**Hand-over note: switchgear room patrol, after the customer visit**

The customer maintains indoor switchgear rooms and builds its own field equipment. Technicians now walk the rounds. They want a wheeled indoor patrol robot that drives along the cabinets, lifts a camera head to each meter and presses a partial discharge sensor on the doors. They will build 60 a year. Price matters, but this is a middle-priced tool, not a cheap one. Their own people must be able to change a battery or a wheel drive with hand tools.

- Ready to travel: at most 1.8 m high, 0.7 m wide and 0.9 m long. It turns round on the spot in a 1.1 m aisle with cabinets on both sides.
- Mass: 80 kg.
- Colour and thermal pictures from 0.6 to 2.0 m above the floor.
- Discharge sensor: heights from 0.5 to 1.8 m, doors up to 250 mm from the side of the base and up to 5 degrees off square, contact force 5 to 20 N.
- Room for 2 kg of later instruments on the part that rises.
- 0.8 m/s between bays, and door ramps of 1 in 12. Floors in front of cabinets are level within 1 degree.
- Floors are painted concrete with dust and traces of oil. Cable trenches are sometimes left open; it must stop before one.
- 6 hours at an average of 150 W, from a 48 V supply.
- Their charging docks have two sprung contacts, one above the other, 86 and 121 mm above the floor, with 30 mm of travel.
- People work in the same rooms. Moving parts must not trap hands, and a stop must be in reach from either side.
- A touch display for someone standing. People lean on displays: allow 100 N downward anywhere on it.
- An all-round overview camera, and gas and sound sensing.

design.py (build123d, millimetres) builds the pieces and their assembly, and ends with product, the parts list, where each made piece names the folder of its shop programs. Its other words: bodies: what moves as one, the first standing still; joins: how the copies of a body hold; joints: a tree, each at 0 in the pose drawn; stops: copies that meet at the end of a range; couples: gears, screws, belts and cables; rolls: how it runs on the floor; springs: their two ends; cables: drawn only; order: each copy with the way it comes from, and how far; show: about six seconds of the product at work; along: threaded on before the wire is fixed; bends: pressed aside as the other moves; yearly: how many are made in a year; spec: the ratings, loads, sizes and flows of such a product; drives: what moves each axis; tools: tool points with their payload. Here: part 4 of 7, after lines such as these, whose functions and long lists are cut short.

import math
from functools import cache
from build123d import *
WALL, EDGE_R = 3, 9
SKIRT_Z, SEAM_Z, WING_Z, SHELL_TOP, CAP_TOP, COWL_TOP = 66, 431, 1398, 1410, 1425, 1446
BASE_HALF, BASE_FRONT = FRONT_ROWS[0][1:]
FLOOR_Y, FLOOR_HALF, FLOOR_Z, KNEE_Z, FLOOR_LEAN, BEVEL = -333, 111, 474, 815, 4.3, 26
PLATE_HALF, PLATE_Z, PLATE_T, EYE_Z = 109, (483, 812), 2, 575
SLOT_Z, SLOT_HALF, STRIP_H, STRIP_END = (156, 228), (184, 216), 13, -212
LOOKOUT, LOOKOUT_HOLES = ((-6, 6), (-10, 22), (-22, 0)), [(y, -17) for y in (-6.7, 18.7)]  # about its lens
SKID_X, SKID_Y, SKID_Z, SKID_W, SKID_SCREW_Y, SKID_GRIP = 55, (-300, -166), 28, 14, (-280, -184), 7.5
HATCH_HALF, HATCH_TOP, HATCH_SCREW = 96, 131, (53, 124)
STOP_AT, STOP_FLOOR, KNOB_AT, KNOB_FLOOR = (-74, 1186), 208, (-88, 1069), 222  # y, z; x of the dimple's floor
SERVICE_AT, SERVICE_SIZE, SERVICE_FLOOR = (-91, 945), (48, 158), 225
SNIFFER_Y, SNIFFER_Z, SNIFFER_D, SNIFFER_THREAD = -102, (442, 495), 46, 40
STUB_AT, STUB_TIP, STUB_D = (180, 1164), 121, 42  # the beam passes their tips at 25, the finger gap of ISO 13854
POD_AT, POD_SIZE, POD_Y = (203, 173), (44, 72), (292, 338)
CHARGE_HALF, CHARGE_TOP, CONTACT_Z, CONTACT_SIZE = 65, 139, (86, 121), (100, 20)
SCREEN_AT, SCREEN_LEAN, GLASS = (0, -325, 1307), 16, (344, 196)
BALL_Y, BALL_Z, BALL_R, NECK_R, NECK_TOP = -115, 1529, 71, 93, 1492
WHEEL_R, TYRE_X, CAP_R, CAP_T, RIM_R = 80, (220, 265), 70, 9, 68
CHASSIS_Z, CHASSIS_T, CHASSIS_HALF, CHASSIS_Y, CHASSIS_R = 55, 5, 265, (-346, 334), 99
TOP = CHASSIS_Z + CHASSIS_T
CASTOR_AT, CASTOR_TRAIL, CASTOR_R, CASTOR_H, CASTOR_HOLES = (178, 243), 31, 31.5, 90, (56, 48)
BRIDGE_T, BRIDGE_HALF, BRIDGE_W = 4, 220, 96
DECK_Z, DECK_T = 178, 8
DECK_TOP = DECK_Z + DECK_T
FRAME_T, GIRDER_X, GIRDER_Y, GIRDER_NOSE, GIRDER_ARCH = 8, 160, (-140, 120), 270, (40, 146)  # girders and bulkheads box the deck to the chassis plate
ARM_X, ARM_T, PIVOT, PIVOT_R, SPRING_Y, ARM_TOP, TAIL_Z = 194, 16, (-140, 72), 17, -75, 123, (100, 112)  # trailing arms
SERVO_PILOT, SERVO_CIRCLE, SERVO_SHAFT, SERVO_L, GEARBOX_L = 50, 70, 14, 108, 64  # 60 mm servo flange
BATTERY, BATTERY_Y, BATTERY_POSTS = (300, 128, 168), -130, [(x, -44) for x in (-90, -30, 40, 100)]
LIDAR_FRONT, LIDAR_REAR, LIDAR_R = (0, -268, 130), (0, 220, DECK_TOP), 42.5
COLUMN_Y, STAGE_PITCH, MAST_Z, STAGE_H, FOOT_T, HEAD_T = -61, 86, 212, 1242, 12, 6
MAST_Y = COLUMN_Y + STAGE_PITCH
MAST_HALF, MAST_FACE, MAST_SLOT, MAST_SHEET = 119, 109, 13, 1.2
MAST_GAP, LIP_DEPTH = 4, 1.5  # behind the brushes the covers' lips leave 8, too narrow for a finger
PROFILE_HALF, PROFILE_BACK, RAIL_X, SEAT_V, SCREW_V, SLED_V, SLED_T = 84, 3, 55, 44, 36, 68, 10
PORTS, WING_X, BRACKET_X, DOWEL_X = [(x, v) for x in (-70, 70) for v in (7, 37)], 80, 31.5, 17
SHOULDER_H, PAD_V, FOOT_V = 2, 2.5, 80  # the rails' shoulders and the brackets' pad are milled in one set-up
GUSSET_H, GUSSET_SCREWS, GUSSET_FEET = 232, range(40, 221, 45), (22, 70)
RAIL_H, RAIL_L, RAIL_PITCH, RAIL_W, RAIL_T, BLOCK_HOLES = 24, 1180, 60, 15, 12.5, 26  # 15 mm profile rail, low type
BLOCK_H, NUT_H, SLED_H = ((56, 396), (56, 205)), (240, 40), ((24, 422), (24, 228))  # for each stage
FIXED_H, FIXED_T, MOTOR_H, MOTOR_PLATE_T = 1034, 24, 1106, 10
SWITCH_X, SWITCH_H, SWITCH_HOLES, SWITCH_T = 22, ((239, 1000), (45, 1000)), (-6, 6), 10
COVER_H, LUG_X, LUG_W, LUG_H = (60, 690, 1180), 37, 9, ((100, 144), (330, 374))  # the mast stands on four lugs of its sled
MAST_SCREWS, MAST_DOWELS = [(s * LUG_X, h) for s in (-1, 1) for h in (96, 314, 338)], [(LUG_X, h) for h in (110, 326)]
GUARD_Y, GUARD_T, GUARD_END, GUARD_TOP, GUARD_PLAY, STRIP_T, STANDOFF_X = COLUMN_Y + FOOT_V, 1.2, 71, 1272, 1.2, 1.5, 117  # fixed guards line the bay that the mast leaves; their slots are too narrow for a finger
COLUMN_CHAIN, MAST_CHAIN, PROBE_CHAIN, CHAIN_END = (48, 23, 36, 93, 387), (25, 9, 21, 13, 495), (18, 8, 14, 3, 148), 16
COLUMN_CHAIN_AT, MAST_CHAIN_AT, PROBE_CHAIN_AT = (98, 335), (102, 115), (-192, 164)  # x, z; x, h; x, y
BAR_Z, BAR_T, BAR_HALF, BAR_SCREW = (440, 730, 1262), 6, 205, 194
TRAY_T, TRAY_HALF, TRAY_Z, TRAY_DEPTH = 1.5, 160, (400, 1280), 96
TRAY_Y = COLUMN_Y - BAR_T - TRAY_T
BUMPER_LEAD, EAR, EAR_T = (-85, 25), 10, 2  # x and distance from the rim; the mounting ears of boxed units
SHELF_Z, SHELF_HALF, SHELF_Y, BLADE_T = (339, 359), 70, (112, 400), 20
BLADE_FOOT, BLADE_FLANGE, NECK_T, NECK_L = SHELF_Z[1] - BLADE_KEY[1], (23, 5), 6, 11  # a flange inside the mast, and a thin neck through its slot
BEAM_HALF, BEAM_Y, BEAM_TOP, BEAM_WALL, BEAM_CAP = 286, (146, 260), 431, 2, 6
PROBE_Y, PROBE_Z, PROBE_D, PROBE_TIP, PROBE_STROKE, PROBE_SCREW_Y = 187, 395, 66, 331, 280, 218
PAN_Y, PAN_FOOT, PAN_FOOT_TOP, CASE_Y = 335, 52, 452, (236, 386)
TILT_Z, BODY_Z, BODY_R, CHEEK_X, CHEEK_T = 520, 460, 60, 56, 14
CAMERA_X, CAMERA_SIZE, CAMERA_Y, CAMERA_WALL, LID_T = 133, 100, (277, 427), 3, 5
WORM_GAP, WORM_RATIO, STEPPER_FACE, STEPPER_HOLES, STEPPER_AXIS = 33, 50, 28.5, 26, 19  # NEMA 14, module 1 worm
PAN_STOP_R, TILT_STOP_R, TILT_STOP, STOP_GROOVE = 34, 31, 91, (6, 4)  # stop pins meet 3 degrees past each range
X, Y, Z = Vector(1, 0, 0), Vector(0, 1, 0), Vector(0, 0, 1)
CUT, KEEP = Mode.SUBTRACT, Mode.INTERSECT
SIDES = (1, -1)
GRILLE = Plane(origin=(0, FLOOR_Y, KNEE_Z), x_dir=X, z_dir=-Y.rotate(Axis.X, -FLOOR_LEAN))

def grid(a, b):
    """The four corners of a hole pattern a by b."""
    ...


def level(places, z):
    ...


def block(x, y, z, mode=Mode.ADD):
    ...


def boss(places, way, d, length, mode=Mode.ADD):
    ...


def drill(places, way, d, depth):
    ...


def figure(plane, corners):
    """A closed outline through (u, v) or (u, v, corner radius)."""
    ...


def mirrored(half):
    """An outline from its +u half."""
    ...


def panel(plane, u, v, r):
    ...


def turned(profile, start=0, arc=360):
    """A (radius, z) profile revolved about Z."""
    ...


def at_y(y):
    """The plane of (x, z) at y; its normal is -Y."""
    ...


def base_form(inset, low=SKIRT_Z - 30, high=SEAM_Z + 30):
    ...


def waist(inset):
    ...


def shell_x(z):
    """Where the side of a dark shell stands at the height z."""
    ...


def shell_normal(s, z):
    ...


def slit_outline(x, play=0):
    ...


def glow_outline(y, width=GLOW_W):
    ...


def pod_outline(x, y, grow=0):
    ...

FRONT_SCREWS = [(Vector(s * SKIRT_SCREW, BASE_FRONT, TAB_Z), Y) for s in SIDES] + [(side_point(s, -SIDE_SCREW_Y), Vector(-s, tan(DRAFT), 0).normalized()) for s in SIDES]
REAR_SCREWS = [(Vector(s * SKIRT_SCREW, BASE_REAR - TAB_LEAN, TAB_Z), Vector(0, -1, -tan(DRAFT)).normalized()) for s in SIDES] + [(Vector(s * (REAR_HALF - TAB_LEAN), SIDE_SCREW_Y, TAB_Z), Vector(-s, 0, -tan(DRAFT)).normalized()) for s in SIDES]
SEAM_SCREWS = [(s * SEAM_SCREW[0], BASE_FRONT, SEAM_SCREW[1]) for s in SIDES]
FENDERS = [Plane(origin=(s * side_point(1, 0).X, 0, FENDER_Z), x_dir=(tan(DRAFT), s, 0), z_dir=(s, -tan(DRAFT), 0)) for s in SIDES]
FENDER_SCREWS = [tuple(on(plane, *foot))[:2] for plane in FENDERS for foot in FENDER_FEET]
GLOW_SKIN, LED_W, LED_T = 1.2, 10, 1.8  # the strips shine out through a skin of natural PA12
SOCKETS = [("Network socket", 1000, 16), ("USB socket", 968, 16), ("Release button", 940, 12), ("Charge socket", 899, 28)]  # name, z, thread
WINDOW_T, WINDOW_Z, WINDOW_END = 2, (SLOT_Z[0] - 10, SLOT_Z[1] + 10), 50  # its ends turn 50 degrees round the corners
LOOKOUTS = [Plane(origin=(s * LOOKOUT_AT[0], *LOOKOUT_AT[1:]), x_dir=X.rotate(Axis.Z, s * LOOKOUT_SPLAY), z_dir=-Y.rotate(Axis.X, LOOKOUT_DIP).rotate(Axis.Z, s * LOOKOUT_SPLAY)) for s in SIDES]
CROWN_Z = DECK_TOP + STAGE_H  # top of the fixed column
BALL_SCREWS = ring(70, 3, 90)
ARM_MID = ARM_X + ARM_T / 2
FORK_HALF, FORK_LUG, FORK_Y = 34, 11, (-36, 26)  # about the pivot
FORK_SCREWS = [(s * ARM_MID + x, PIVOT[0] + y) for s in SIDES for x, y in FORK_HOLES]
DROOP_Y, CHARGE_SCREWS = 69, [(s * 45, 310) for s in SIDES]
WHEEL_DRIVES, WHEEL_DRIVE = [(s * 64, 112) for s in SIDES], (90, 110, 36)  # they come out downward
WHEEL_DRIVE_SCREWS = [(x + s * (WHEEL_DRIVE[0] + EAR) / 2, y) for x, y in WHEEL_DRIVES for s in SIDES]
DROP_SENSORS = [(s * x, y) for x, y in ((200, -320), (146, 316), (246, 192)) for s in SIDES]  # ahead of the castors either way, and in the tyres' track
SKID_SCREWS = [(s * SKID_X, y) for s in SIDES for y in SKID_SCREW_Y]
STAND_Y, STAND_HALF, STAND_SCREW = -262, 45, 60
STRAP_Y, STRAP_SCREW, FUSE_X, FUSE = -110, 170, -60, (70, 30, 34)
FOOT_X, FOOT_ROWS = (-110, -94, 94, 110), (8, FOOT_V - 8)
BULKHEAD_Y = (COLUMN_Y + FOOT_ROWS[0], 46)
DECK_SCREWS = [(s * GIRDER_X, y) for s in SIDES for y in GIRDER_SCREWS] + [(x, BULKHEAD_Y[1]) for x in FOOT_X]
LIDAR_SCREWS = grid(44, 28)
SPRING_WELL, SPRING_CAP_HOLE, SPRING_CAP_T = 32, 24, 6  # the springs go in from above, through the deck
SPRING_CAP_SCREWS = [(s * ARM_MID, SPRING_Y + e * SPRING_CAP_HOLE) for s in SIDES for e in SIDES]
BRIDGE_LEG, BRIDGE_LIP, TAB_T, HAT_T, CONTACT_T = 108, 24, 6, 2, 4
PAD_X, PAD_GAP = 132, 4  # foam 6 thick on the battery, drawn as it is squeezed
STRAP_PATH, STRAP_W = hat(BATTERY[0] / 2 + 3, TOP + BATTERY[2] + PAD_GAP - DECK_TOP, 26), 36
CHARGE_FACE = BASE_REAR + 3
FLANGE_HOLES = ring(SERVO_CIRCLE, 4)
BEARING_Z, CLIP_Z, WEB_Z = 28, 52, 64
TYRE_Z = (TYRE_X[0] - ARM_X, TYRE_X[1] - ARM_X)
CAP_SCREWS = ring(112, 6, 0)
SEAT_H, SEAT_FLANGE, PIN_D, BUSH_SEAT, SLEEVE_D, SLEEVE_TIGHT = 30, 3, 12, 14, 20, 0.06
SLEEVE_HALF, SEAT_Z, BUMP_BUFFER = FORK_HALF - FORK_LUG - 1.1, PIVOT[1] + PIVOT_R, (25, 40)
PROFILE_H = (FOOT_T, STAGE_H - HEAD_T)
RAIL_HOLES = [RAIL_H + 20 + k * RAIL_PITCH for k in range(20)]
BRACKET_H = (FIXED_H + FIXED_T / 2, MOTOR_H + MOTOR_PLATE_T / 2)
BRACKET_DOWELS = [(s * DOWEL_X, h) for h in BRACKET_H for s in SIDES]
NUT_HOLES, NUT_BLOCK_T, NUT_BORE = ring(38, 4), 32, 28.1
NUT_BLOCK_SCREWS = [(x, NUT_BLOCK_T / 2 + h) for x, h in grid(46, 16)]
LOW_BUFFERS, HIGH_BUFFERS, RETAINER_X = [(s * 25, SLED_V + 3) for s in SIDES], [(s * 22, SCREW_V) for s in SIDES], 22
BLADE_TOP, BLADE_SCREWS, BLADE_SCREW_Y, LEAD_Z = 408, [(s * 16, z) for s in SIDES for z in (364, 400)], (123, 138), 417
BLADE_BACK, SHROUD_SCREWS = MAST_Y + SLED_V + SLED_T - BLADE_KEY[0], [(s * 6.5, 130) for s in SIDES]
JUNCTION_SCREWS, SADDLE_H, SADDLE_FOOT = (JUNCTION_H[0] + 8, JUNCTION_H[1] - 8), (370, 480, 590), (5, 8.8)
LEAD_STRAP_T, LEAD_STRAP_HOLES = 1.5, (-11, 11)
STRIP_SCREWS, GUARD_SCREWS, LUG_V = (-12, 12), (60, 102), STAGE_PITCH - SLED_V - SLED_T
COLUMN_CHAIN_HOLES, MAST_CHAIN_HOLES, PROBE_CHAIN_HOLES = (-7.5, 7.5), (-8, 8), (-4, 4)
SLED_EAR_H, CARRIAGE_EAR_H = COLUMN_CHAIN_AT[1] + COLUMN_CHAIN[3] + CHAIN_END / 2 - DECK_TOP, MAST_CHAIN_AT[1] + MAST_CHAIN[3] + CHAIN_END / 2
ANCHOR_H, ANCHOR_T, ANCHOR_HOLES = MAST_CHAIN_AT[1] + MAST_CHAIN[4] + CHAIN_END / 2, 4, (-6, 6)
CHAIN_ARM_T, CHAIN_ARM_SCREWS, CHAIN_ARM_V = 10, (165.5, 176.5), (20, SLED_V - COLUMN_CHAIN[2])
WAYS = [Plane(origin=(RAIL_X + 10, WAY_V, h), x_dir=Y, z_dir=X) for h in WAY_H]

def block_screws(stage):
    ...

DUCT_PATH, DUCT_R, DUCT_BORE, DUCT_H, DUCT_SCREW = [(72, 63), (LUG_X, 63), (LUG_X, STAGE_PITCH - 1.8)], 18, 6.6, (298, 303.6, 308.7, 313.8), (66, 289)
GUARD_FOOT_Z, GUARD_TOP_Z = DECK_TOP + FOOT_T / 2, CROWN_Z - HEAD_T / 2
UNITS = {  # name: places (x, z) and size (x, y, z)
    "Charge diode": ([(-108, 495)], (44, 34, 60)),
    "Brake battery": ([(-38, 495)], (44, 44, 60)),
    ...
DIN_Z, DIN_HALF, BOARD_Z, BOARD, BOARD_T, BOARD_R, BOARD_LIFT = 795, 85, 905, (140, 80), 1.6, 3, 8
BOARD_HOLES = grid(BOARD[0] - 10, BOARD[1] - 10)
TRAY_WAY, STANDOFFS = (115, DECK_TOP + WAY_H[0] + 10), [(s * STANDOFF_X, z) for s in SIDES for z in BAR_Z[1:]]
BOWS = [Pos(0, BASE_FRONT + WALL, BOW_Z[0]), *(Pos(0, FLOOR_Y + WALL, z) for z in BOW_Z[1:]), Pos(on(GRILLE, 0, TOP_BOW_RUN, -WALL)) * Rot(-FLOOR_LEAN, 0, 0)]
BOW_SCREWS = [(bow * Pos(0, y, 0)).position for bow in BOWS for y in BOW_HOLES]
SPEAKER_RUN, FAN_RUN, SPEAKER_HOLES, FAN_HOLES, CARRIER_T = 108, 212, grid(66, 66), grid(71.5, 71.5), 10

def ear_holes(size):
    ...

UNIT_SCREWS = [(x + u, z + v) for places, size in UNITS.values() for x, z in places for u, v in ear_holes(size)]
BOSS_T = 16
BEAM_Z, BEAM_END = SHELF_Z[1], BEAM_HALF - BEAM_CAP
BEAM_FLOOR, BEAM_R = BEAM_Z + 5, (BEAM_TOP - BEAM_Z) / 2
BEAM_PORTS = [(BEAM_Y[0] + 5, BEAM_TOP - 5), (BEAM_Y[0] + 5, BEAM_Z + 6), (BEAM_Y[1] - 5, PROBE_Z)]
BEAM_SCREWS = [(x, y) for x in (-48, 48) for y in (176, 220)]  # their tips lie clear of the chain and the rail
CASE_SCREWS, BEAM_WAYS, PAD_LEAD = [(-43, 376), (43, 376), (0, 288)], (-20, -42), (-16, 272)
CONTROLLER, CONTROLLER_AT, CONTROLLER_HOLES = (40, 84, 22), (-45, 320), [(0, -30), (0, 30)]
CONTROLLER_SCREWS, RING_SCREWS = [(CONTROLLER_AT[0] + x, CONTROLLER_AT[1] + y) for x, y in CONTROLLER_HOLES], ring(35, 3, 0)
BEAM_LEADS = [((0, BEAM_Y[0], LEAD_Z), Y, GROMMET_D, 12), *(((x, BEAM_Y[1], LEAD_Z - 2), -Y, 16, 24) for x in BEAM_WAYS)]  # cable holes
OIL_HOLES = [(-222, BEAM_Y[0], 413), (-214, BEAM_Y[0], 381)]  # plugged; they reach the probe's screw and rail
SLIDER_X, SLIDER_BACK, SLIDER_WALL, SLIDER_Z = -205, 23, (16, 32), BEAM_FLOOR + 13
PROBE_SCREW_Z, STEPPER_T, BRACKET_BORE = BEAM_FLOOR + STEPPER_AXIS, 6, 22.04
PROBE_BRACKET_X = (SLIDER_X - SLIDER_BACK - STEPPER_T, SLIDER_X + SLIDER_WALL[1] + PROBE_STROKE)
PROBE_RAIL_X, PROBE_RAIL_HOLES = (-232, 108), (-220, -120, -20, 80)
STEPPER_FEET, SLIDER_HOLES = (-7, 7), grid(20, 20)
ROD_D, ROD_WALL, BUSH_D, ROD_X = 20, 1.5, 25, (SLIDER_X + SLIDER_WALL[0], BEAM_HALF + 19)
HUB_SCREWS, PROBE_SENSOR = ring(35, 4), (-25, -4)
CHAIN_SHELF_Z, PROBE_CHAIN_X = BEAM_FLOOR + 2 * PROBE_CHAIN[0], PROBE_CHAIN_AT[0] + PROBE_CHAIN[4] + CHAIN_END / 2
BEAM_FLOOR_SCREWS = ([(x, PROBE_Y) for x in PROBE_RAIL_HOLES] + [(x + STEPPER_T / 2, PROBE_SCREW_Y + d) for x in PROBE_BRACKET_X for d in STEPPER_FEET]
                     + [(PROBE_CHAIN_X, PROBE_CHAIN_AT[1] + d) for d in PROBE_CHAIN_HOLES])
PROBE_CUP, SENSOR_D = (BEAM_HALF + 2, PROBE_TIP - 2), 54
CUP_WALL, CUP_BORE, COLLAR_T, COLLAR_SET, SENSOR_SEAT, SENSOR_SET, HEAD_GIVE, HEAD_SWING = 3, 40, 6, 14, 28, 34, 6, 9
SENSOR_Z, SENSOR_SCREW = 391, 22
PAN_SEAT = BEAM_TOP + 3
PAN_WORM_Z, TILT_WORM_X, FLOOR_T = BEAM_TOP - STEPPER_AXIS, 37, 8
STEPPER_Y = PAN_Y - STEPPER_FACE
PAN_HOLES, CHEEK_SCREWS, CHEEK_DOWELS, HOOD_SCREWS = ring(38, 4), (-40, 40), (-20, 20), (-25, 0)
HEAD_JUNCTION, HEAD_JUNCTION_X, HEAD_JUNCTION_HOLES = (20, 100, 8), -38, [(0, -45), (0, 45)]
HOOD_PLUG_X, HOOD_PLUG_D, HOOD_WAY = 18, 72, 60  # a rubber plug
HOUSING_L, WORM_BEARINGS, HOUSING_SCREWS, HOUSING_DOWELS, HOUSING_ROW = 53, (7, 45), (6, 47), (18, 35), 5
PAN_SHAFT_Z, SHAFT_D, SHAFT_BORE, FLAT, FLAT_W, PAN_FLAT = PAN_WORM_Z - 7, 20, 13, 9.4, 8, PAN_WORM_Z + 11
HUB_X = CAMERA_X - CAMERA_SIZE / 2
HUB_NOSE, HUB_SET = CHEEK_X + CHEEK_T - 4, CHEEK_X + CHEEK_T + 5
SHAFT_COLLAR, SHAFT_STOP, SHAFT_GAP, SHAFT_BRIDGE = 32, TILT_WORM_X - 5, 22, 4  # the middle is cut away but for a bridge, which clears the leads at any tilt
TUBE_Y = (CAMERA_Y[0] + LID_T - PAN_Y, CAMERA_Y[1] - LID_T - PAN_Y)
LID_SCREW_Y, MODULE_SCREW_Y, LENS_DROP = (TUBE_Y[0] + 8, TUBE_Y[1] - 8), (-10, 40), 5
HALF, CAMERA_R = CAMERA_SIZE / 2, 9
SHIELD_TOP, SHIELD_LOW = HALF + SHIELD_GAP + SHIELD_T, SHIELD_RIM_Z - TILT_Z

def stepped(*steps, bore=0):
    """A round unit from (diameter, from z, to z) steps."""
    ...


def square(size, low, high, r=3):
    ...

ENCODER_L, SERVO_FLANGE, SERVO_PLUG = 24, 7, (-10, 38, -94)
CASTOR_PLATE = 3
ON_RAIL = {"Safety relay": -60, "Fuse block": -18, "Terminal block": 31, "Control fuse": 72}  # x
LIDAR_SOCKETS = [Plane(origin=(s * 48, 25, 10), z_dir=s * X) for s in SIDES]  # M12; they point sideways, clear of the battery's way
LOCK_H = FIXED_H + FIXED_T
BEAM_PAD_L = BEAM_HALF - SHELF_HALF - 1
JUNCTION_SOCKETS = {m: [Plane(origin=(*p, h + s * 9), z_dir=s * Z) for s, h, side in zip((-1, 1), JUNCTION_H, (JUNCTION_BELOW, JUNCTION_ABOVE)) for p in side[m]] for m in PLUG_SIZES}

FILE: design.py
def probe_rail():
    with BuildPart() as rail:
        extrude(figure(Plane.YZ.offset(PROBE_RAIL_X[0]), mirrored([(6, 0), (6, 4), (5, 5), (6, 6), (6, 8)])), PROBE_RAIL_X[1] - PROBE_RAIL_X[0])
        drill([(x, 0, 0) for x in PROBE_RAIL_HOLES], Z, 3, 8)
    return rail.part


def probe_block():
    with BuildPart() as runner:
        block((-22.5, 22.5), (-13.5, 13.5), (3, 13))
        extrude(figure(Plane.YZ, mirrored([(6.04, 0), (6.04, 4), (5.04, 5), (6.04, 6), (6.04, 8.04)])), 25, both=True, mode=CUT)
        drill([(*p, 13) for p in SLIDER_HOLES], -Z, 3, 4)
    return runner.part


MODULE_THREADS, MODULE_PLUG_Y = [(0, y, CAMERA_WALL - HALF) for y in MODULE_SCREW_Y], -35


def camera_module():
    with BuildPart() as camera:
        block((-28, 28), (-32, 55), (CAMERA_WALL - HALF, 26))
        boss([(0, 55, -LENS_DROP)], Y, 44, TUBE_Y[1] - 56)
        block((-5, 5), (MODULE_PLUG_Y, -32), (-2.5, 2.5))  # keyed socket for a board plug, which passes the shafts
        drill(MODULE_THREADS, Z, 4, 9)
    return camera.part


def depth_camera():
    with BuildPart() as camera:
        extrude(panel(Plane.XY, (-SHELF_HALF, SHELF_HALF), (-31, 31), 4), 16)
        fillet(camera.faces().sort_by(Axis.Z)[-1].edges(), 3)
        drill([(s * SENSOR_SCREW, 0, 0) for s in SIDES], Z, 4, 9)
    return camera.part


def ball_camera():
    with BuildPart() as camera:
        with Locations((0, 0, BALL_Z - NECK_TOP)):
            Sphere(BALL_R)
        block((-80, 80), (-80, 80), (-80, 0), CUT)
        turned([(0, 0), (BALL_R - 2, 0), (BALL_R - 2, 9, 3), (0, 9)])
        drill([(*p, 0) for p in BALL_SCREWS], Z, 4, 10)
    return camera.part


def display():
    w, h = GLASS
    with BuildPart() as module:
        extrude(panel(Plane.XY.offset(-2.5), (-w / 2 - 9, w / 2 + 9), (-h / 2 - 9, h / 2 + 9), 6), -16)
        extrude(panel(Plane.XY.offset(-2.5), (0.5 - w / 2, w / 2 - 0.5), (0.5 - h / 2, h / 2 - 0.5), 5), 1.5)
    return module.part


def face_camera():
    with BuildPart() as camera:
        extrude(panel(Plane.XY.offset(-3), (-38.9, 38.9), (-8.4, 8.4), 6), -22)
        drill([(s * 27, 0, -3) for s in SIDES], -Z, 9, 1)
    return camera.part


def speaker():
    with BuildPart() as unit:
        square(78, 0, 3, 10)
        turned([(0, 3), (35, 3), (22, 20), (22, 34), (0, 34)])
        drill([(*p, 0) for p in SPEAKER_HOLES], Z, 4, 3)
    return unit.part


def fan():
    with BuildPart() as unit:
        square(80, 0, 15, 4)
        drill([(0, 0, 0)], Z, 76, 15)
        boss([(0, 0, 0)], Z, 30, 15)
        for a, b in ((39, 1.5), (1.5, 39)):
            block((-a, a), (-b, b), (12, 15))
        drill([(*p, 0) for p in FAN_HOLES], Z, 4.3, 15)
    return unit.part


def stop_button():
    with BuildPart() as button:
        turned([(0, -42), (11, -42), (11, 0), (17, 0), (17, 18), (23, 18), (23, 29, 5), (0, 30)])
    return button.part


def main_switch():
    with BuildPart() as switch:
        turned([(0, -40), (11, -40), (11, 0), (19, 0), (19, 8, 2), (14, 8), (14, 28, 3), (0, 28)])
    return switch.part


def push_button():
    with BuildPart() as button:
        turned([(0, -40), (11, -40), (11, 0), (20, 0), (20, 9, 2), (15, 9), (15, 11, 1), (0, 11)])
    return button.part


def socket(d, mouth):
    with BuildPart() as part:
        add(stepped((d, -24, 0), (d + 5, 0, 3)))
        if mouth:
            drill([(0, 0, 3)], -Z, mouth, 8)
    return part.part


def eye_camera():
    with BuildPart() as camera:
        add(stepped((31.9, -40, 0), (40, 0, 4)))
        drill([(0, 0, 4)], -Z, 26, 2)
    return camera.part


def stub():
    with BuildPart() as pickup:
        turned([(0, -76), (STUB_D / 2 - 0.05, -76), (STUB_D / 2 - 0.05, 0, 8), (0, 0)])
    return pickup.part


def sonar():
    with BuildPart() as sensor:
        extrude(pod_outline(0, POD_Y[1] - 1, -6.2), 25)
    return sensor.part


@cache
def shell_light():
    with BuildPart() as strip:
        extrude(glow_outline(100, LED_W), 100)
        add(waist(GLOW_SKIN - 0.4), mode=KEEP)
        add(waist(GLOW_SKIN - 0.4 + LED_T), mode=CUT)
    return strip.part


@cache
def base_light():
    with BuildPart() as strip:
        extrude(slit_outline(SLOT_HALF[1] + 17, (STRIP_H - LED_W) / 2), 60)
        add(base_form(GLOW_SKIN - 0.2), mode=KEEP)
        add(base_form(GLOW_SKIN - 0.2 + LED_T), mode=CUT)
    return strip.part


def brush_strip():
    """Lies on a cover's lip and closes the mast's slot; its bristles part round the blade."""
    part = NECK_T / 2 + 0.5
    with BuildPart() as brush:
        block((0.4, MAST_SLOT - 0.5), (MAST_FACE - LIP_DEPTH, MAST_FACE), (MAST_Z + FOOT_T + 2, MAST_Z + PROFILE_H[1] - 1))
        extrude(figure(at_y(MAST_FACE), [(0, BEAM_Z - 17), (part, BLADE_FOOT - 2), (part, LEAD_Z + 9), (0, LEAD_Z + 20)]), LIP_DEPTH, mode=CUT)
    return brush.part


# ---- Where each copy stands. Pieces of the drive units come right (+X) then left; pieces of the lift, column then mast
def seat(at, z=Z, x=None):
    return Location(Plane(origin=at, z_dir=z, x_dir=x))


def driven(places, way):
    """Screws whose heads bear at places and whose shanks point along way."""
    return [seat(p, -way) for p in places]


def within(frames, places):
    return [frame * place for frame in frames for place in places]


def lifted(*heights):
    return [Pos(0, 0, h) for h in heights]


def upright(at, z):
    return seat(at, z, Z.cross(z).normalized())


HERE = [Location()]
DRIVES = [upright((s * ARM_X, 0, WHEEL_R), s * X) for s in SIDES]
CASTORS = [Pos(s * CASTOR_AT[0], e * CASTOR_AT[1]) for e in (-1, 1) for s in SIDES]
STAGES = [Pos(0, COLUMN_Y, DECK_TOP), Pos(0, MAST_Y, MAST_Z)]
SPINDLES = [stage * Pos(0, SCREW_V) for stage in STAGES]
NUTS = [spindle * Pos(0, 0, h) for spindle, h in zip(SPINDLES, NUT_H)]
SERVO_H, SLED_FACE = MOTOR_H + MOTOR_PLATE_T, SLED_V + SLED_T
PAN, TILTS = Pos(0, PAN_Y), [upright((0, PAN_Y, TILT_Z), s * X) for s in SIDES]
STEPPERS = [seat((WORM_GAP, STEPPER_Y, PAN_WORM_Z), Y, -Z), upright((TILT_WORM_X, PAN_Y + STEPPER_FACE, TILT_Z - WORM_GAP), -Y)]
PROBE_ENDS = [upright((x, PROBE_SCREW_Y, PROBE_SCREW_Z), X) for x in PROBE_BRACKET_X]
PROBE_NUT = upright((SLIDER_X + SLIDER_WALL[0], PROBE_SCREW_Y, PROBE_SCREW_Z), X)
WORM_WHEELS = [seat((0, PAN_Y, PAN_WORM_Z), Z, Y), TILTS[0] * Pos(0, 0, TILT_WORM_X)]
CAMERAS, HEAD_JUNCTION_AT = [Pos(s * CAMERA_X, PAN_Y, TILT_Z) for s in SIDES], PAN * Pos(HEAD_JUNCTION_X, 0, BODY_Z + FLOOR_T)
CARRIER, ON_TRAY = GRILLE.offset(-WALL).location, upright((0, TRAY_Y, 0), -Y)
CARRIER_BACK = [CARRIER * Pos(0, run, -CARRIER_T) * Rot(180, 0, 0) for run in (SPEAKER_RUN, FAN_RUN)]
NECK, EYE = Pos(0, BALL_Y, COWL_TOP), upright((0, FLOOR_Y - PLATE_T, EYE_Z), -Y)
STOPS, KNOBS = ([seat((s * floor, *at), s * X) for s in SIDES] for floor, at in ((STOP_FLOOR, STOP_AT), (KNOB_FLOOR, KNOB_AT)))
SOCKET_AT = [seat((SERVICE_FLOOR, SERVICE_AT[0], z), X) for _, z, _ in SOCKETS]
SNIFFERS = [seat((s * (shell_x(z) + 0.04), SNIFFER_Y, z), shell_normal(s, z)) for s in SIDES for z in SNIFFER_Z]
BEHIND_WALL = [Pos(0, 0, -WALL) * Rot(180, 0, 0)]
COVER_BLOCKS = [STAGES[1] * Pos(s * WING_X, 5, h) * Rot(0, 90 - s * 90, 0) for s in SIDES for h in COVER_H]
SWITCHES = [stage * upright((SWITCH_X, PROFILE_BACK, h), Y) for stage, pair in zip(STAGES, SWITCH_H) for h in pair]
LIFT_SERVOS = within(SPINDLES, [seat((0, 0, SERVO_H), -Z, Y)])
CHAINS = [Pos(COLUMN_CHAIN_AT[0], COLUMN_Y + SLED_V - COLUMN_CHAIN[2] / 2, COLUMN_CHAIN_AT[1]), STAGES[1] * seat((MAST_CHAIN_AT[0], SLED_V - MAST_CHAIN[1] / 2, MAST_CHAIN_AT[1]), Z, -Y),
          seat((*PROBE_CHAIN_AT, CHAIN_SHELF_Z + PROBE_CHAIN[1] / 2), X, -Z)]
ANCHOR = STAGES[1] * upright((0, 5 + ANCHOR_T, ANCHOR_H), -Y)
FUSE_AT = Pos(FUSE_X, STRAP_Y, DECK_TOP + STRAP_PATH[2][1] + HAT_T)
CONTACT_BACKS = [upright((0, CHARGE_FACE - 2, z), -Y) for z in CONTACT_Z]  # plate, sleeve, lug, spring washer and nut clamp metal to metal
LEAD_STRAP = upright((RAIL_X, MAST_Y + SLED_FACE, LEAD_Z), Y)
MIDDLE, LIDARS = Pos(0, sum(CHASSIS_Y) / 2), [Pos(LIDAR_FRONT), Pos(LIDAR_REAR) * Rot(0, 0, 180)]


def bosses(z):
    return [Pos(s * BAR_SCREW, COLUMN_Y + BOSS_T / 2, z) * Rot(0, 0, 90 - s * 90) for s in SIDES]


def probe_axis(x):
    return [upright((x, PROBE_Y, PROBE_Z), X)]


AT = {
    # Chassis
    "Chassis plate": lifted(CHASSIS_Z),
    "Castor bridge": [Pos(0, e * CASTOR_AT[1], CASTOR_H) for e in (-1, 1)],
    "Girder": [Pos(s * GIRDER_X) for s in SIDES],
    "Bulkhead": [Pos(0, y) for y in BULKHEAD_Y],
    "Cover tab": [upright(at + way * WALL, way) for at, way in FRONT_SCREWS + REAR_SCREWS],
    "Hatch tab": [upright((s * HATCH_SCREW[0], BASE_FRONT + WALL, HATCH_SCREW[1]), Y) for s in SIDES],
    "Castor plate": CASTORS,
    "Castor fork": CASTORS,

    "Castor wheel": within(CASTORS, [seat((0, -CASTOR_TRAIL, CASTOR_R), X)]),
    "Castor nut": within(CASTORS, driven(level(grid(*CASTOR_HOLES), CASTOR_H - CASTOR_PLATE), Z)),
    "Castor screw": within(CASTORS, driven(level(grid(*CASTOR_HOLES), CASTOR_H + BRIDGE_T), -Z)),
    "Bumper": [MIDDLE * Rot(0, 0, 180), MIDDLE],
    "Skid": [Pos(s * SKID_X) for s in SIDES],
    "Skid screw": driven(level(SKID_SCREWS, CHASSIS_Z - SKID_GRIP), Z),
    "Drop sensor": [Pos(*p, CHASSIS_Z) for p in DROP_SENSORS],
    "Drop sensor nut": [Pos(*p, TOP) for p in DROP_SENSORS],
    "Deck": lifted(DECK_Z),
    "Deck screw": driven(level(DECK_SCREWS, DECK_TOP), -Z),
    "Battery": [Pos(0, BATTERY_Y, TOP)],
    "Battery strap": [Pos(0, STRAP_Y, DECK_TOP)],
    "Battery pad": [seat((s * PAD_X, STRAP_Y, DECK_TOP + STRAP_PATH[2][1]), -Z) for s in SIDES],
    "Strap screw": driven([(s * STRAP_SCREW, STRAP_Y, DECK_TOP + HAT_T) for s in SIDES], -Z),
    "Main fuse": [FUSE_AT],
    "Fuse nut": within([FUSE_AT], driven(level(ear_holes(FUSE), -HAT_T), Z)),
    "Fuse screw": within([FUSE_AT], driven(level(ear_holes(FUSE), EAR_T), -Z)),
    "Wheel drive": [Pos(*p, CHASSIS_Z - EAR_T) for p in WHEEL_DRIVES],
    "Drive screw": driven(level(WHEEL_DRIVE_SCREWS, CHASSIS_Z - EAR_T), Z),
    "Lidar stand": [Pos(0, STAND_Y, CASTOR_H + BRIDGE_T)],
    "Stand nut": driven([(s * STAND_SCREW, STAND_Y, CASTOR_H) for s in SIDES], Z),
    "Stand screw": driven([(s * STAND_SCREW, STAND_Y, CASTOR_H + BRIDGE_T + HAT_T) for s in SIDES], -Z),
    "Lidar": LIDARS,
    "Lidar plug": within(LIDARS, [face.location for face in LIDAR_SOCKETS]),
    "Front lidar screw": within([Pos(LIDAR_FRONT)], driven(level(LIDAR_SCREWS, -HAT_T), Z)),
    "Rear lidar screw": within([Pos(LIDAR_REAR)], driven(level(LIDAR_SCREWS, -DECK_T), Z)),
    "Charge block": HERE,
    "Charge block screw": driven(level(CHARGE_SCREWS, CHASSIS_Z), Z),
    "Contact": [upright((0, CHARGE_FACE - 2, z), Y) for z in CONTACT_Z],
    "Contact screw": driven([(0, CHARGE_FACE + 2, z) for z in CONTACT_Z], -Y),
    "Contact sleeve": CONTACT_BACKS,
    "Contact lug": within(CONTACT_BACKS, lifted(8)),
    "Contact washer": within(CONTACT_BACKS, lifted(9)),
    "Contact nut": within(CONTACT_BACKS, lifted(9.5)),
    # Drive units
    "Pivot fork": [Pos(s * ARM_MID, PIVOT[0], TOP) for s in SIDES],
    "Fork screw": driven(level(FORK_SCREWS, CHASSIS_Z), Z),
    "Pivot pin": [seat((s * (ARM_MID - FORK_HALF), *PIVOT), -s * X) for s in SIDES],
    "Pivot clip": [upright((s * (ARM_MID + FORK_HALF + 1.25), *PIVOT), -s * X) for s in SIDES],
    "Droop buffer": [Pos(s * ARM_MID, DROOP_Y, TOP) for s in SIDES],
    "Bump buffer": [seat((s * ARM_MID, 0, DECK_Z), -Z) for s in SIDES],
    "Drive arm": [Pos(s * ARM_MID - ARM_T / 2) for s in SIDES],
    "Pivot sleeve": [seat((s * ARM_MID, *PIVOT), s * X) for s in SIDES],
    "Pivot bush": [seat((s * ARM_MID + e * SLEEVE_HALF, *PIVOT), e * X) for s in SIDES for e in SIDES],
    "Spring seat": [Pos(s * ARM_MID, SPRING_Y, SEAT_Z) for s in SIDES],
    "Upper spring seat": [seat((s * ARM_MID, SPRING_Y, DECK_TOP), -Z) for s in SIDES],
    "Seat screw": driven([(s * ARM_MID, SPRING_Y, PIVOT[1] - PIVOT_R) for s in SIDES], Z),
    "Upper seat screw": driven([(s * ARM_MID, SPRING_Y, DECK_TOP + SPRING_CAP_T) for s in SIDES], -Z),
    "Arm spring": [Pos(s * ARM_MID, SPRING_Y, SEAT_Z + SEAT_FLANGE) for s in SIDES],
    "Spring cap": [Pos(s * ARM_MID, SPRING_Y, DECK_TOP) for s in SIDES],
    "Spring cap screw": driven(level(SPRING_CAP_SCREWS, DECK_TOP + SPRING_CAP_T), -Z),
    "Gearbox case": DRIVES,
    "Gearbox input": DRIVES,
    "Gearbox output": DRIVES,
    "Wheel servo stator": within(DRIVES, lifted(-GEARBOX_L)),
    "Wheel servo encoder": within(DRIVES, lifted(-GEARBOX_L)),
    "Wheel servo rotor": within(DRIVES, lifted(-GEARBOX_L)),
    "Wheel servo screw": within(DRIVES, driven(level(FLANGE_HOLES, -GEARBOX_L - SERVO_FLANGE), Z)),
    "Bearing housing": DRIVES,
    "Housing screw": within(DRIVES, driven(level(FLANGE_HOLES, ARM_T + 6), -Z)),
    "Wheel bearing inner": within(DRIVES, lifted(BEARING_Z, BEARING_Z + 12)),
    "Wheel bearing outer": within(DRIVES, lifted(BEARING_Z, BEARING_Z + 12)),
    "Bearing clip": within(DRIVES, lifted(CLIP_Z + 0.03)),
    "Axle": DRIVES,
    "Hub key": DRIVES,
    "Wheel hub": DRIVES,
    "Tyre": DRIVES,
    "Hub washer": within(DRIVES, lifted(TYRE_Z[1])),
    "Hub screw": within(DRIVES, lifted(TYRE_Z[1] + 2)),
    "Wheel cap": within(DRIVES, lifted(TYRE_Z[1])),
    "Cap screw": within(DRIVES, driven(level(CAP_SCREWS, TYRE_Z[1] + CAP_T), -Z)),
    # Lift
    "Lift profile": STAGES,
    "Stage foot": STAGES,
    "Profile screw": within(STAGES, driven(level(PORTS, 6.5), Z)),
    "Column screw": within(STAGES[:1], driven([(x, FOOT_ROWS[0], FOOT_T) for x in FOOT_X], -Z)),
    "Rear column screw": within(STAGES[:1], driven([(x, FOOT_ROWS[1], FOOT_T) for x in FOOT_X], -Z)),
    "Gusset": within(STAGES[:1], [Pos(s * WING_X) for s in SIDES]),
    "Gusset screw": within(STAGES[:1], driven([(s * WING_X, 0, h) for s in SIDES for h in GUSSET_SCREWS], Y)),
    "Gusset foot screw": within(STAGES[:1], driven([(s * WING_X, v, 5.5) for s in SIDES for v in GUSSET_FEET], Z)),
    "Lift rail": within(STAGES, [Pos(s * RAIL_X, SEAT_V, RAIL_H) for s in SIDES]),
    "Rail screw": within(STAGES, driven([(s * RAIL_X, SEAT_V + RAIL_T - 5.3, h) for s in SIDES for h in RAIL_HOLES], -Y)),
    "Rail block": [stage * Pos(s * RAIL_X, SEAT_V, h) for stage, pair in zip(STAGES, BLOCK_H) for h in pair for s in SIDES],
    "Foot bearing inner": within(SPINDLES, lifted(FOOT_T - 8)),
    "Foot bearing outer": within(SPINDLES, lifted(FOOT_T - 8)),
    "Thrust block": within(STAGES, lifted(FIXED_H)),
    "Thrust bearing inner": within(SPINDLES, lifted(LOCK_H - 16, LOCK_H - 8)),
    "Thrust bearing outer": within(SPINDLES, lifted(LOCK_H - 16, LOCK_H - 8)),
    "Retainer": within(SPINDLES, lifted(LOCK_H)),
    "Retainer screw": within(SPINDLES, driven([(s * RETAINER_X, 0, LOCK_H + 3) for s in SIDES], -Z)),
    "Ball screw": SPINDLES,
    "Ball nut": NUTS,
    "Lock nut": within(SPINDLES, lifted(LOCK_H)),
    "Coupling": within(SPINDLES, lifted(LOCK_H + 11)),
    "Motor plate": within(STAGES, lifted(MOTOR_H)),
    "Bracket dowel": within(STAGES, driven([(x, PAD_V + 8, h) for x, h in BRACKET_DOWELS], Y)),
    "Thrust block screw": within(STAGES, driven([(s * BRACKET_X, 0, BRACKET_H[0]) for s in SIDES], Y)),
    "Motor plate screw": within(STAGES, driven([(s * BRACKET_X, 0, BRACKET_H[1]) for s in SIDES], Y)),
    "Lift servo stator": LIFT_SERVOS,
    "Lift servo encoder": LIFT_SERVOS,
    "Lift servo rotor": LIFT_SERVOS,
    "Lift servo screw": within(SPINDLES, driven(level(FLANGE_HOLES, SERVO_H + SERVO_FLANGE), -Z)),
    "Nut block": [stage * Pos(0, 0, h) for stage, h in zip(STAGES, NUT_H)],
    "Nut screw": within(NUTS, driven(level(NUT_HOLES, -10), Z)),
    "Low buffer": within(STAGES, [Pos(*p, FOOT_T) for p in LOW_BUFFERS]),
    "High buffer": within(STAGES, [seat((*p, FIXED_H), -Z) for p in HIGH_BUFFERS]),
    "Limit switch": SWITCHES,
    "Switch nut": within(SWITCHES, driven([(x, 0, -PROFILE_BACK) for x in SWITCH_HOLES], Z)),
    "Switch screw": within(SWITCHES, [Pos(x, 0, SWITCH_T - 3) for x in SWITCH_HOLES]),
    "Way grommet": within(STAGES, [way.location for way in WAYS]),
    "Entry grommet": STAGES[1:],
    "Mast sled": STAGES[:1],
    "Lead duct": STAGES[:1],
    "Duct screw": within(STAGES[:1], driven([(DUCT_SCREW[0], SLED_FACE - 4.5, DUCT_SCREW[1])], -Y)),
    "Carriage": STAGES[1:],
    "Lead strap": [LEAD_STRAP],
    "Lead strap screw": [LEAD_STRAP * Pos(0, h, LEAD_STRAP_T) for h in LEAD_STRAP_HOLES],
    "Block screw": [STAGES[k] * seat((x, SLED_FACE - 4.5, h), Y) for k in (0, 1) for x, h in block_screws(k)],
    "Nut block screw": [STAGES[k] * seat((x, SLED_FACE - 5.5, NUT_H[k] + h), Y) for k in (0, 1) for x, h in NUT_BLOCK_SCREWS],
    "Mast screw": within(STAGES[1:], driven([(x, PROFILE_BACK, h) for x, h in MAST_SCREWS], -Y)),
    "Mast dowel": within(STAGES[1:], [seat((x, -7.5, h), Y) for x, h in MAST_DOWELS]),
    "Crown plate": lifted(CROWN_Z - HEAD_T),
    "Crown plate screw": within(STAGES[:1], driven(level(PORTS, STAGE_H), -Z)),
    "Mast cap": within(STAGES[1:], lifted(STAGE_H - HEAD_T)),
    "Mast cap screw": within(STAGES[1:], driven(level(PORTS, STAGE_H), -Z)),
    "Cover block": COVER_BLOCKS,
    "Cover block screw": within(COVER_BLOCKS, driven([(0, 12, 0)], -Y)),
    "Mast cover": STAGES[1:],
    "Left mast cover": STAGES[1:],
    "Mast cover screw": within(COVER_BLOCKS, driven([(MAST_HALF - WING_X, 6, 0)], -X)),
    "Brush strip": [Location(), Pos(0, 2 * MAST_FACE - LIP_DEPTH) * Rot(0, 0, 180)],
    "Junction box": STAGES[1:],
    "Junction screw": within(STAGES[1:], driven([(WING_X, 10.8, h) for h in JUNCTION_SCREWS], -Y)),
    "Junction plug": within(STAGES[1:], [face.location for face in JUNCTION_SOCKETS[12]]),
    "Small junction plug": within(STAGES[1:], [face.location for face in JUNCTION_SOCKETS[8]]),
    "Wire saddle": within(STAGES[1:], [Pos(WING_X, 0, h) for h in SADDLE_H]),
    "Saddle screw": within(STAGES[1:], driven([(WING_X, SADDLE_FOOT[1], h) for h in SADDLE_H], -Y)),
    "Column chain": CHAINS[0:1],
    "Column chain end": CHAINS[0:1],
    "Chain arm": [Pos(0, COLUMN_Y, BAR_Z[1] - CHAIN_ARM_T / 2)],
    "Chain arm screw": driven([(x, COLUMN_Y - BAR_T, BAR_Z[1]) for x in CHAIN_ARM_SCREWS], Y),
    "Column chain screw": driven([(COLUMN_CHAIN_AT[0] + 2 * COLUMN_CHAIN[0] + x, COLUMN_Y + CHAIN_ARM_V[0], BAR_Z[1]) for x in COLUMN_CHAIN_HOLES], Y),
    "Sled ear screw": within(STAGES[:1], driven([(COLUMN_CHAIN_AT[0] + x, SLED_FACE - 4.5, SLED_EAR_H) for x in COLUMN_CHAIN_HOLES], -Y)),
    "Mast chain": CHAINS[1:2],
    "Mast chain end": CHAINS[1:2],
    "Chain anchor": [ANCHOR],
    "Anchor screw": within([ANCHOR], driven([(WING_X, h, 0) for h in ANCHOR_HOLES], Z)),
    "Mast chain screw": [ANCHOR * Pos(MAST_CHAIN_AT[0] + x, 0, ANCHOR_T) for x in MAST_CHAIN_HOLES],
    "Carriage ear screw": within(STAGES[1:], driven([(MAST_CHAIN_AT[0] + x, SLED_FACE - 3.5, CARRIAGE_EAR_H) for x in MAST_CHAIN_HOLES], -Y)),
    "Side guard": HERE,
    "Left side guard": HERE,
    "Middle guard": [upright((0, GUARD_Y, 0), Y)],
    "Guard standoff": [seat((x, COLUMN_Y, z), Y) for x, z in STANDOFFS],
    "Standoff screw": driven([(x, TRAY_Y, z) for x, z in STANDOFFS], Y),
    "Guard screw": driven([(x, GUARD_Y + GUARD_T, z) for x, z in STANDOFFS], -Y),
    "Guard foot screw": driven([(s * x, GUARD_Y + GUARD_T, GUARD_FOOT_Z) for s in SIDES for x in GUARD_SCREWS], -Y),
    "Middle guard screw": driven([(x, GUARD_Y + STRIP_T, z) for x in STRIP_SCREWS for z in (GUARD_FOOT_Z, GUARD_TOP_Z)], -Y),
    "Mast pad": STAGES[1:],
    # Equipment tray
    "Cross bar": [upright((0, COLUMN_Y, z), -Y) for z in BAR_Z],
    "Tray": HERE,
    "Tray screw": driven([(s * WING_X, TRAY_Y, z) for z in BAR_Z for s in SIDES], Y),
    "Charge diode": [ON_TRAY * Pos(p) for p in UNITS["Charge diode"][0]],
    "Brake battery": [ON_TRAY * Pos(p) for p in UNITS["Brake battery"][0]],
    "Contactor": [ON_TRAY * Pos(p) for p in UNITS["Contactor"][0]],
    "Lift drive": [ON_TRAY * Pos(p) for p in UNITS["Lift drive"][0]],
    "Converter 24 V": [ON_TRAY * Pos(p) for p in UNITS["Converter 24 V"][0]],
    "Converter 12 V": [ON_TRAY * Pos(p) for p in UNITS["Converter 12 V"][0]],
    "Computer": [ON_TRAY * Pos(p) for p in UNITS["Computer"][0]],
    "Router": [ON_TRAY * Pos(p) for p in UNITS["Router"][0]],
    "Inclinometer": [ON_TRAY * Pos(p) for p in UNITS["Inclinometer"][0]],
    "Unit screw": driven([(x, TRAY_Y - EAR_T, z) for x, z in UNIT_SCREWS], Y),
    "Unit nut": [seat((x, TRAY_Y + TRAY_T, z), Y) for x, z in UNIT_SCREWS],
    "DIN rail": [ON_TRAY * Pos(0, DIN_Z)],
    "DIN nut": [seat((s * (DIN_HALF - 10), TRAY_Y + TRAY_T, DIN_Z), Y) for s in SIDES],
    "DIN screw": driven([(s * (DIN_HALF - 10), TRAY_Y - 1, DIN_Z) for s in SIDES], Y),
    "Safety relay": [ON_TRAY * Pos(ON_RAIL["Safety relay"], DIN_Z)],
    "Terminal block": [ON_TRAY * Pos(ON_RAIL["Terminal block"], DIN_Z)],
    "Fuse block": [ON_TRAY * Pos(ON_RAIL["Fuse block"], DIN_Z)],
    "Control fuse": [ON_TRAY * Pos(ON_RAIL["Control fuse"], DIN_Z)],
    "Interface board": [ON_TRAY * Pos(0, BOARD_Z, BOARD_LIFT - TRAY_T)],
    "Board standoff": [ON_TRAY * Pos(x, BOARD_Z + z, -TRAY_T) for x, z in BOARD_HOLES],
    "Board screw": [ON_TRAY * Pos(x, BOARD_Z + z, BOARD_LIFT - TRAY_T + BOARD_T) for x, z in BOARD_HOLES],
    "Bow": BOWS,
    "Bow screw": [seat((s * TRAY_HALF, p.Y, p.Z), s * X) for s in SIDES for p in BOW_SCREWS],
    # Shelf and probe
    "Blade": HERE,
    "Blade screw": driven([(x, BLADE_BACK + BLADE_FLANGE[1], z) for x, z in BLADE_SCREWS], -Y),
    "Lead shroud": HERE,
    "Shroud screw": driven(level(SHROUD_SCREWS, BLADE_TOP + 2), -Z),
    "Shelf": HERE,
    "Shelf screw": driven([(0, y, SHELF_Z[0] + 6.5) for y in BLADE_SCREW_Y], Z),
    "Shelf pad": lifted(SHELF_Z[0]),
    "Beam pad": [Pos(s * (BEAM_HALF - BEAM_PAD_L / 2)) for s in SIDES],
    "Beam": HERE,
    "Beam screw": driven(level(BEAM_SCREWS, BEAM_Z - 5), Z),
    "Beam cap": [Pos(-BEAM_HALF)],
    "Probe cap": [Pos(BEAM_END)],
    "Beam cap screw": [seat((s * BEAM_HALF, *p), s * X) for s in SIDES for p in BEAM_PORTS],
    "Beam plug": driven(OIL_HOLES, Y),
    "Probe bush": probe_axis(BEAM_END),
    "Probe rail": [Pos(0, PROBE_Y, BEAM_FLOOR)],
    "Probe block": [Pos(SLIDER_X, PROBE_Y, BEAM_FLOOR)],
    "Slider": [Pos(SLIDER_X)],
    "Slider screw": driven([(SLIDER_X + u, PROBE_Y + v, SLIDER_Z + 5) for u, v in SLIDER_HOLES], -Z),
    "Probe bracket": PROBE_ENDS,
    "Beam floor screw": driven(level(BEAM_FLOOR_SCREWS, BEAM_Z), Z),
    "Probe motor": PROBE_ENDS[:1],
    "Probe lead screw": PROBE_ENDS[:1],
    "Probe nut": [PROBE_NUT],
    "Probe motor screw": within(PROBE_ENDS[:1], driven(level(grid(STEPPER_HOLES, STEPPER_HOLES), STEPPER_T), -Z)),
    "Probe nut screw": within([PROBE_NUT], driven([(0, s * 8, -3.5) for s in SIDES], Z)),
    "Probe bearing inner": PROBE_ENDS[1:],
    "Probe bearing outer": PROBE_ENDS[1:],
    "Probe rod": probe_axis(ROD_X[0]),
    "Probe chain": CHAINS[2:3],
    "Probe chain end": CHAINS[2:3],
    "Probe chain screw": driven([(SLIDER_X + sum(SLIDER_WALL) / 2, PROBE_CHAIN_AT[1] + d, CHAIN_SHELF_Z + PROBE_CHAIN[1]) for d in PROBE_CHAIN_HOLES], -Z),
    "Home sensor": [PAN * Pos(0, PAN_STOP_R, PAN_FOOT_TOP + 1), TILTS[1] * Pos(TILT_STOP_R, 0, CHEEK_X + CHEEK_T), PROBE_ENDS[0] * Pos(*PROBE_SENSOR, STEPPER_T - 0.8)],
    "Probe head": probe_axis(PROBE_CUP[0]),
    "Probe collar": probe_axis(PROBE_CUP[0] + CUP_WALL),
    "Collar screw": within(probe_axis(PROBE_CUP[0]), driven([(0, -ROD_D / 2 - 5, COLLAR_SET)], Y)),
    "Probe spring": probe_axis(PROBE_CUP[0] + CUP_WALL + COLLAR_T),
    "Sensor screw": within(probe_axis(PROBE_CUP[0]), [seat(Z * SENSOR_SET - way * (SENSOR_D / 2 + 5), -way) for way in (X, Y)]),
    "Discharge sensor": probe_axis(PROBE_CUP[0] + SENSOR_SEAT),
    # Pan and tilt
    "Head controller": [Pos(*CONTROLLER_AT, BEAM_Z)],
    "Controller screw": driven(level(CONTROLLER_SCREWS, BEAM_Z - 5), Z),
    "Pan case": HERE,
    "Case screw": driven(level(CASE_SCREWS, BEAM_Z - 5), Z),
    "Depth camera": [upright((0, CASE_Y[1], SENSOR_Z), Y)],
    "Depth camera screw": driven([(s * SENSOR_SCREW, CASE_Y[1] - WALL, SENSOR_Z) for s in SIDES], Y),
    "Pan foot": HERE,
    "Pan bearing inner": within([PAN], lifted(PAN_SEAT, PAN_SEAT + 7)),
    "Pan bearing outer": within([PAN], lifted(PAN_SEAT, PAN_SEAT + 7)),
    "Pan seal": within([PAN], lifted(PAN_FOOT_TOP - 4)),
    "Pan shaft": [PAN],
    "Slip ring": [PAN * Pos(0, 0, BEAM_Z)],
    "Slip ring rotor": [PAN * Pos(0, 0, BEAM_Z)],
    "Slip ring screw": within([PAN], driven(level(RING_SCREWS, BEAM_Z + 2.5), -Z)),
    "Pan stop pin": [PAN * Pos(0, -PAN_STOP_R, PAN_FOOT_TOP - 6), PAN * seat((0, PAN_STOP_R, BODY_Z + 6), -Z)],
    "Tilt stop pin": within(TILTS, [Pos(0, -TILT_STOP_R, CHEEK_X + CHEEK_T - 7.5)]),
    "Worm housing": STEPPERS,
    "Housing dowel": [STEPPERS[0] * seat((6.5 - STEPPER_AXIS, -HOUSING_ROW, z), -X) for z in HOUSING_DOWELS] + [STEPPERS[1] * seat((HOUSING_ROW, 6.5 - STEPPER_AXIS, z), -Y) for z in HOUSING_DOWELS],
    "Worm bearing inner": within(STEPPERS, lifted(*WORM_BEARINGS)),
    "Worm bearing outer": within(STEPPERS, lifted(*WORM_BEARINGS)),
    "Worm spacer": STEPPERS,
    "Pan bracket screw": driven([(WORM_GAP + HOUSING_ROW, STEPPER_Y + z, PAN_FOOT_TOP - 7) for z in HOUSING_SCREWS], -Z),
    "Tilt bracket screw": driven([(TILT_WORM_X + HOUSING_ROW, PAN_Y + STEPPER_FACE - z, BODY_Z) for z in HOUSING_SCREWS], Z),
    "Stepper stator": [STEPPERS[0] * Rot(0, 0, -90), STEPPERS[1]],
    "Stepper rotor": STEPPERS,
    "Stepper screw": within(STEPPERS, driven(level(grid(STEPPER_HOLES, STEPPER_HOLES), STEPPER_T), -Z)),
    "Worm": STEPPERS,
    "Worm wheel": WORM_WHEELS,
    "Wheel set screw": within(WORM_WHEELS, driven([(0, FLAT + 6, 11)], -Y)),
    "Body floor": [PAN * Pos(0, 0, BODY_Z)],
    "Floor screw": within([PAN], driven(level(PAN_HOLES, BODY_Z + FLOOR_T), -Z)),
    "Head junction": [HEAD_JUNCTION_AT],
    "Head junction screw": within([HEAD_JUNCTION_AT], driven(level(HEAD_JUNCTION_HOLES, HEAD_JUNCTION[2]), -Z)),
    "Cheek": within(TILTS, lifted(CHEEK_X)),
    "Cheek screw": within(TILTS, driven([(y, BODY_Z - TILT_Z + FLOOR_T / 2, CHEEK_X + CHEEK_T - 4.5) for y in CHEEK_SCREWS], -Z)),
    "Cheek dowel": within(TILTS, [Pos(y, BODY_Z - TILT_Z + FLOOR_T / 2, CHEEK_X - 8) for y in CHEEK_DOWELS]),
    "Tilt bearing inner": within(TILTS, lifted(CHEEK_X + 3)),
    "Tilt bearing outer": within(TILTS, lifted(CHEEK_X + 3)),
    "Tilt seal": within(TILTS, lifted(CHEEK_X + CHEEK_T - 4)),
    "Hood": [PAN * Pos(0, 0, TILT_Z)],
    "Hood screw": driven([(x, PAN_Y - BODY_R, BODY_Z + FLOOR_T / 2) for x in HOOD_SCREWS], Y),
    "Hood plug": [PAN * seat((HOOD_PLUG_X, -BODY_R - 0.5, TILT_Z), -Y)],
    "Tilt shaft": TILTS[:1],
    "Lead sleeve": within(TILTS, lifted(SHAFT_GAP)),
    "Camera hub": TILTS,
    "Hub set screw": within(TILTS, driven([(0, FLAT + 12, HUB_SET)], -Y)),
    "Camera hub screw": within(TILTS, driven(level(HUB_SCREWS, CHEEK_X + CHEEK_T + 1), Z)),
    "Grommet": [seat((s * (HUB_X + CAMERA_WALL), PAN_Y, TILT_Z), s * X) for s in SIDES] + [seat(at, -Y) for at in (BEAM_LEADS[0][0], (TRAY_WAY[0], TRAY_Y, TRAY_WAY[1]))],
    "Thermal housing": CAMERAS[:1],
    "Zoom housing": CAMERAS[1:],
    "Thermal camera": CAMERAS[:1],
    "Zoom camera": CAMERAS[1:],
    "Module screw": within(CAMERAS, driven([(0, y, -HALF) for y in MODULE_SCREW_Y], Z)),
    "Front lid": within(CAMERAS, [upright((0, TUBE_Y[1], 0), Y)]),
    "Rear lid": within(CAMERAS, [upright((0, TUBE_Y[0], 0), -Y)]),
    "Thermal window": [CAMERAS[0] * seat((0, TUBE_Y[1] + LID_T - 1.5, -LENS_DROP), Y)],
    "Zoom window": [CAMERAS[1] * seat((0, TUBE_Y[1] + LID_T - 1.5, -LENS_DROP), Y)],
    "Lid screw": within(CAMERAS, driven([(0, y, -HALF) for y in LID_SCREW_Y], Z)),
    "Sun shield": CAMERAS,
    "Shield spacer": within(CAMERAS, [Pos(0, y, HALF) for y in LID_SCREW_Y]),
    "Shield screw": within(CAMERAS, driven([(0, y, SHIELD_TOP) for y in LID_SCREW_Y], -Z)),
    # Base covers
    "Rear cover": HERE,
    "Sonar pod": [Pos(s * POD_AT[0]) for s in SIDES],
    "Sonar": [Pos(s * POD_AT[0]) for s in SIDES],
    "Front cover": HERE,
    "Lidar window": [Pos(0, BASE_FRONT + WALL, WINDOW_Z[0])],
    "Slot liner": HERE,
    "Look-ahead sensor": [lens.location for lens in LOOKOUTS],
    "Look-ahead screw": [lens.location * seat((s * LOOKOUT[0][0], *p), -s * X) for s, lens in zip(SIDES, LOOKOUTS) for p in LOOKOUT_HOLES],
    "Base diffuser": HERE,
    "Left base diffuser": HERE,
    "Base light": HERE,
    "Left base light": HERE,
    "Fender": [plane.location for plane in FENDERS],
    "Fender insert": driven(level(FENDER_SCREWS, TOP), Z),
    "Fender screw": driven(level(FENDER_SCREWS, CHASSIS_Z), Z),

    "Hatch": [upright((0, BASE_FRONT + WALL, 0), -Y)],
    "Rear cover screw": [seat(at, -way) for at, way in REAR_SCREWS],
    "Front cover screw": [seat(at, -way) for at, way in FRONT_SCREWS] + driven(SEAM_SCREWS, Y),
    "Hatch screw": driven([(s * HATCH_SCREW[0], BASE_FRONT, HATCH_SCREW[1]) for s in SIDES], Y),
    # Dark shells
    "Service shell": HERE,
    "Plain shell": HERE,
    "Low boss": bosses(BAR_Z[0]),
    "Middle boss": bosses(BAR_Z[1]),
    "High boss": bosses(BAR_Z[2]),
    "Boss insert": driven([(s * BAR_SCREW, COLUMN_Y, z) for s in SIDES for z in BAR_Z], Y),
    "Boss screw": driven([(s * BAR_SCREW, COLUMN_Y - BAR_T, z) for s in SIDES for z in BAR_Z], Y),
    "Grip cup": HERE,
    "Left grip cup": HERE,
    "Shell diffuser": HERE,
    "Left shell diffuser": HERE,
    "Shell light": HERE,
    "Left shell light": HERE,
    "Stop button": STOPS,
    "Main switch": KNOBS[:1],
    "Start button": KNOBS[1:],
    "Button nut": within(STOPS + KNOBS, BEHIND_WALL),
    "Gas sensor": SNIFFERS,
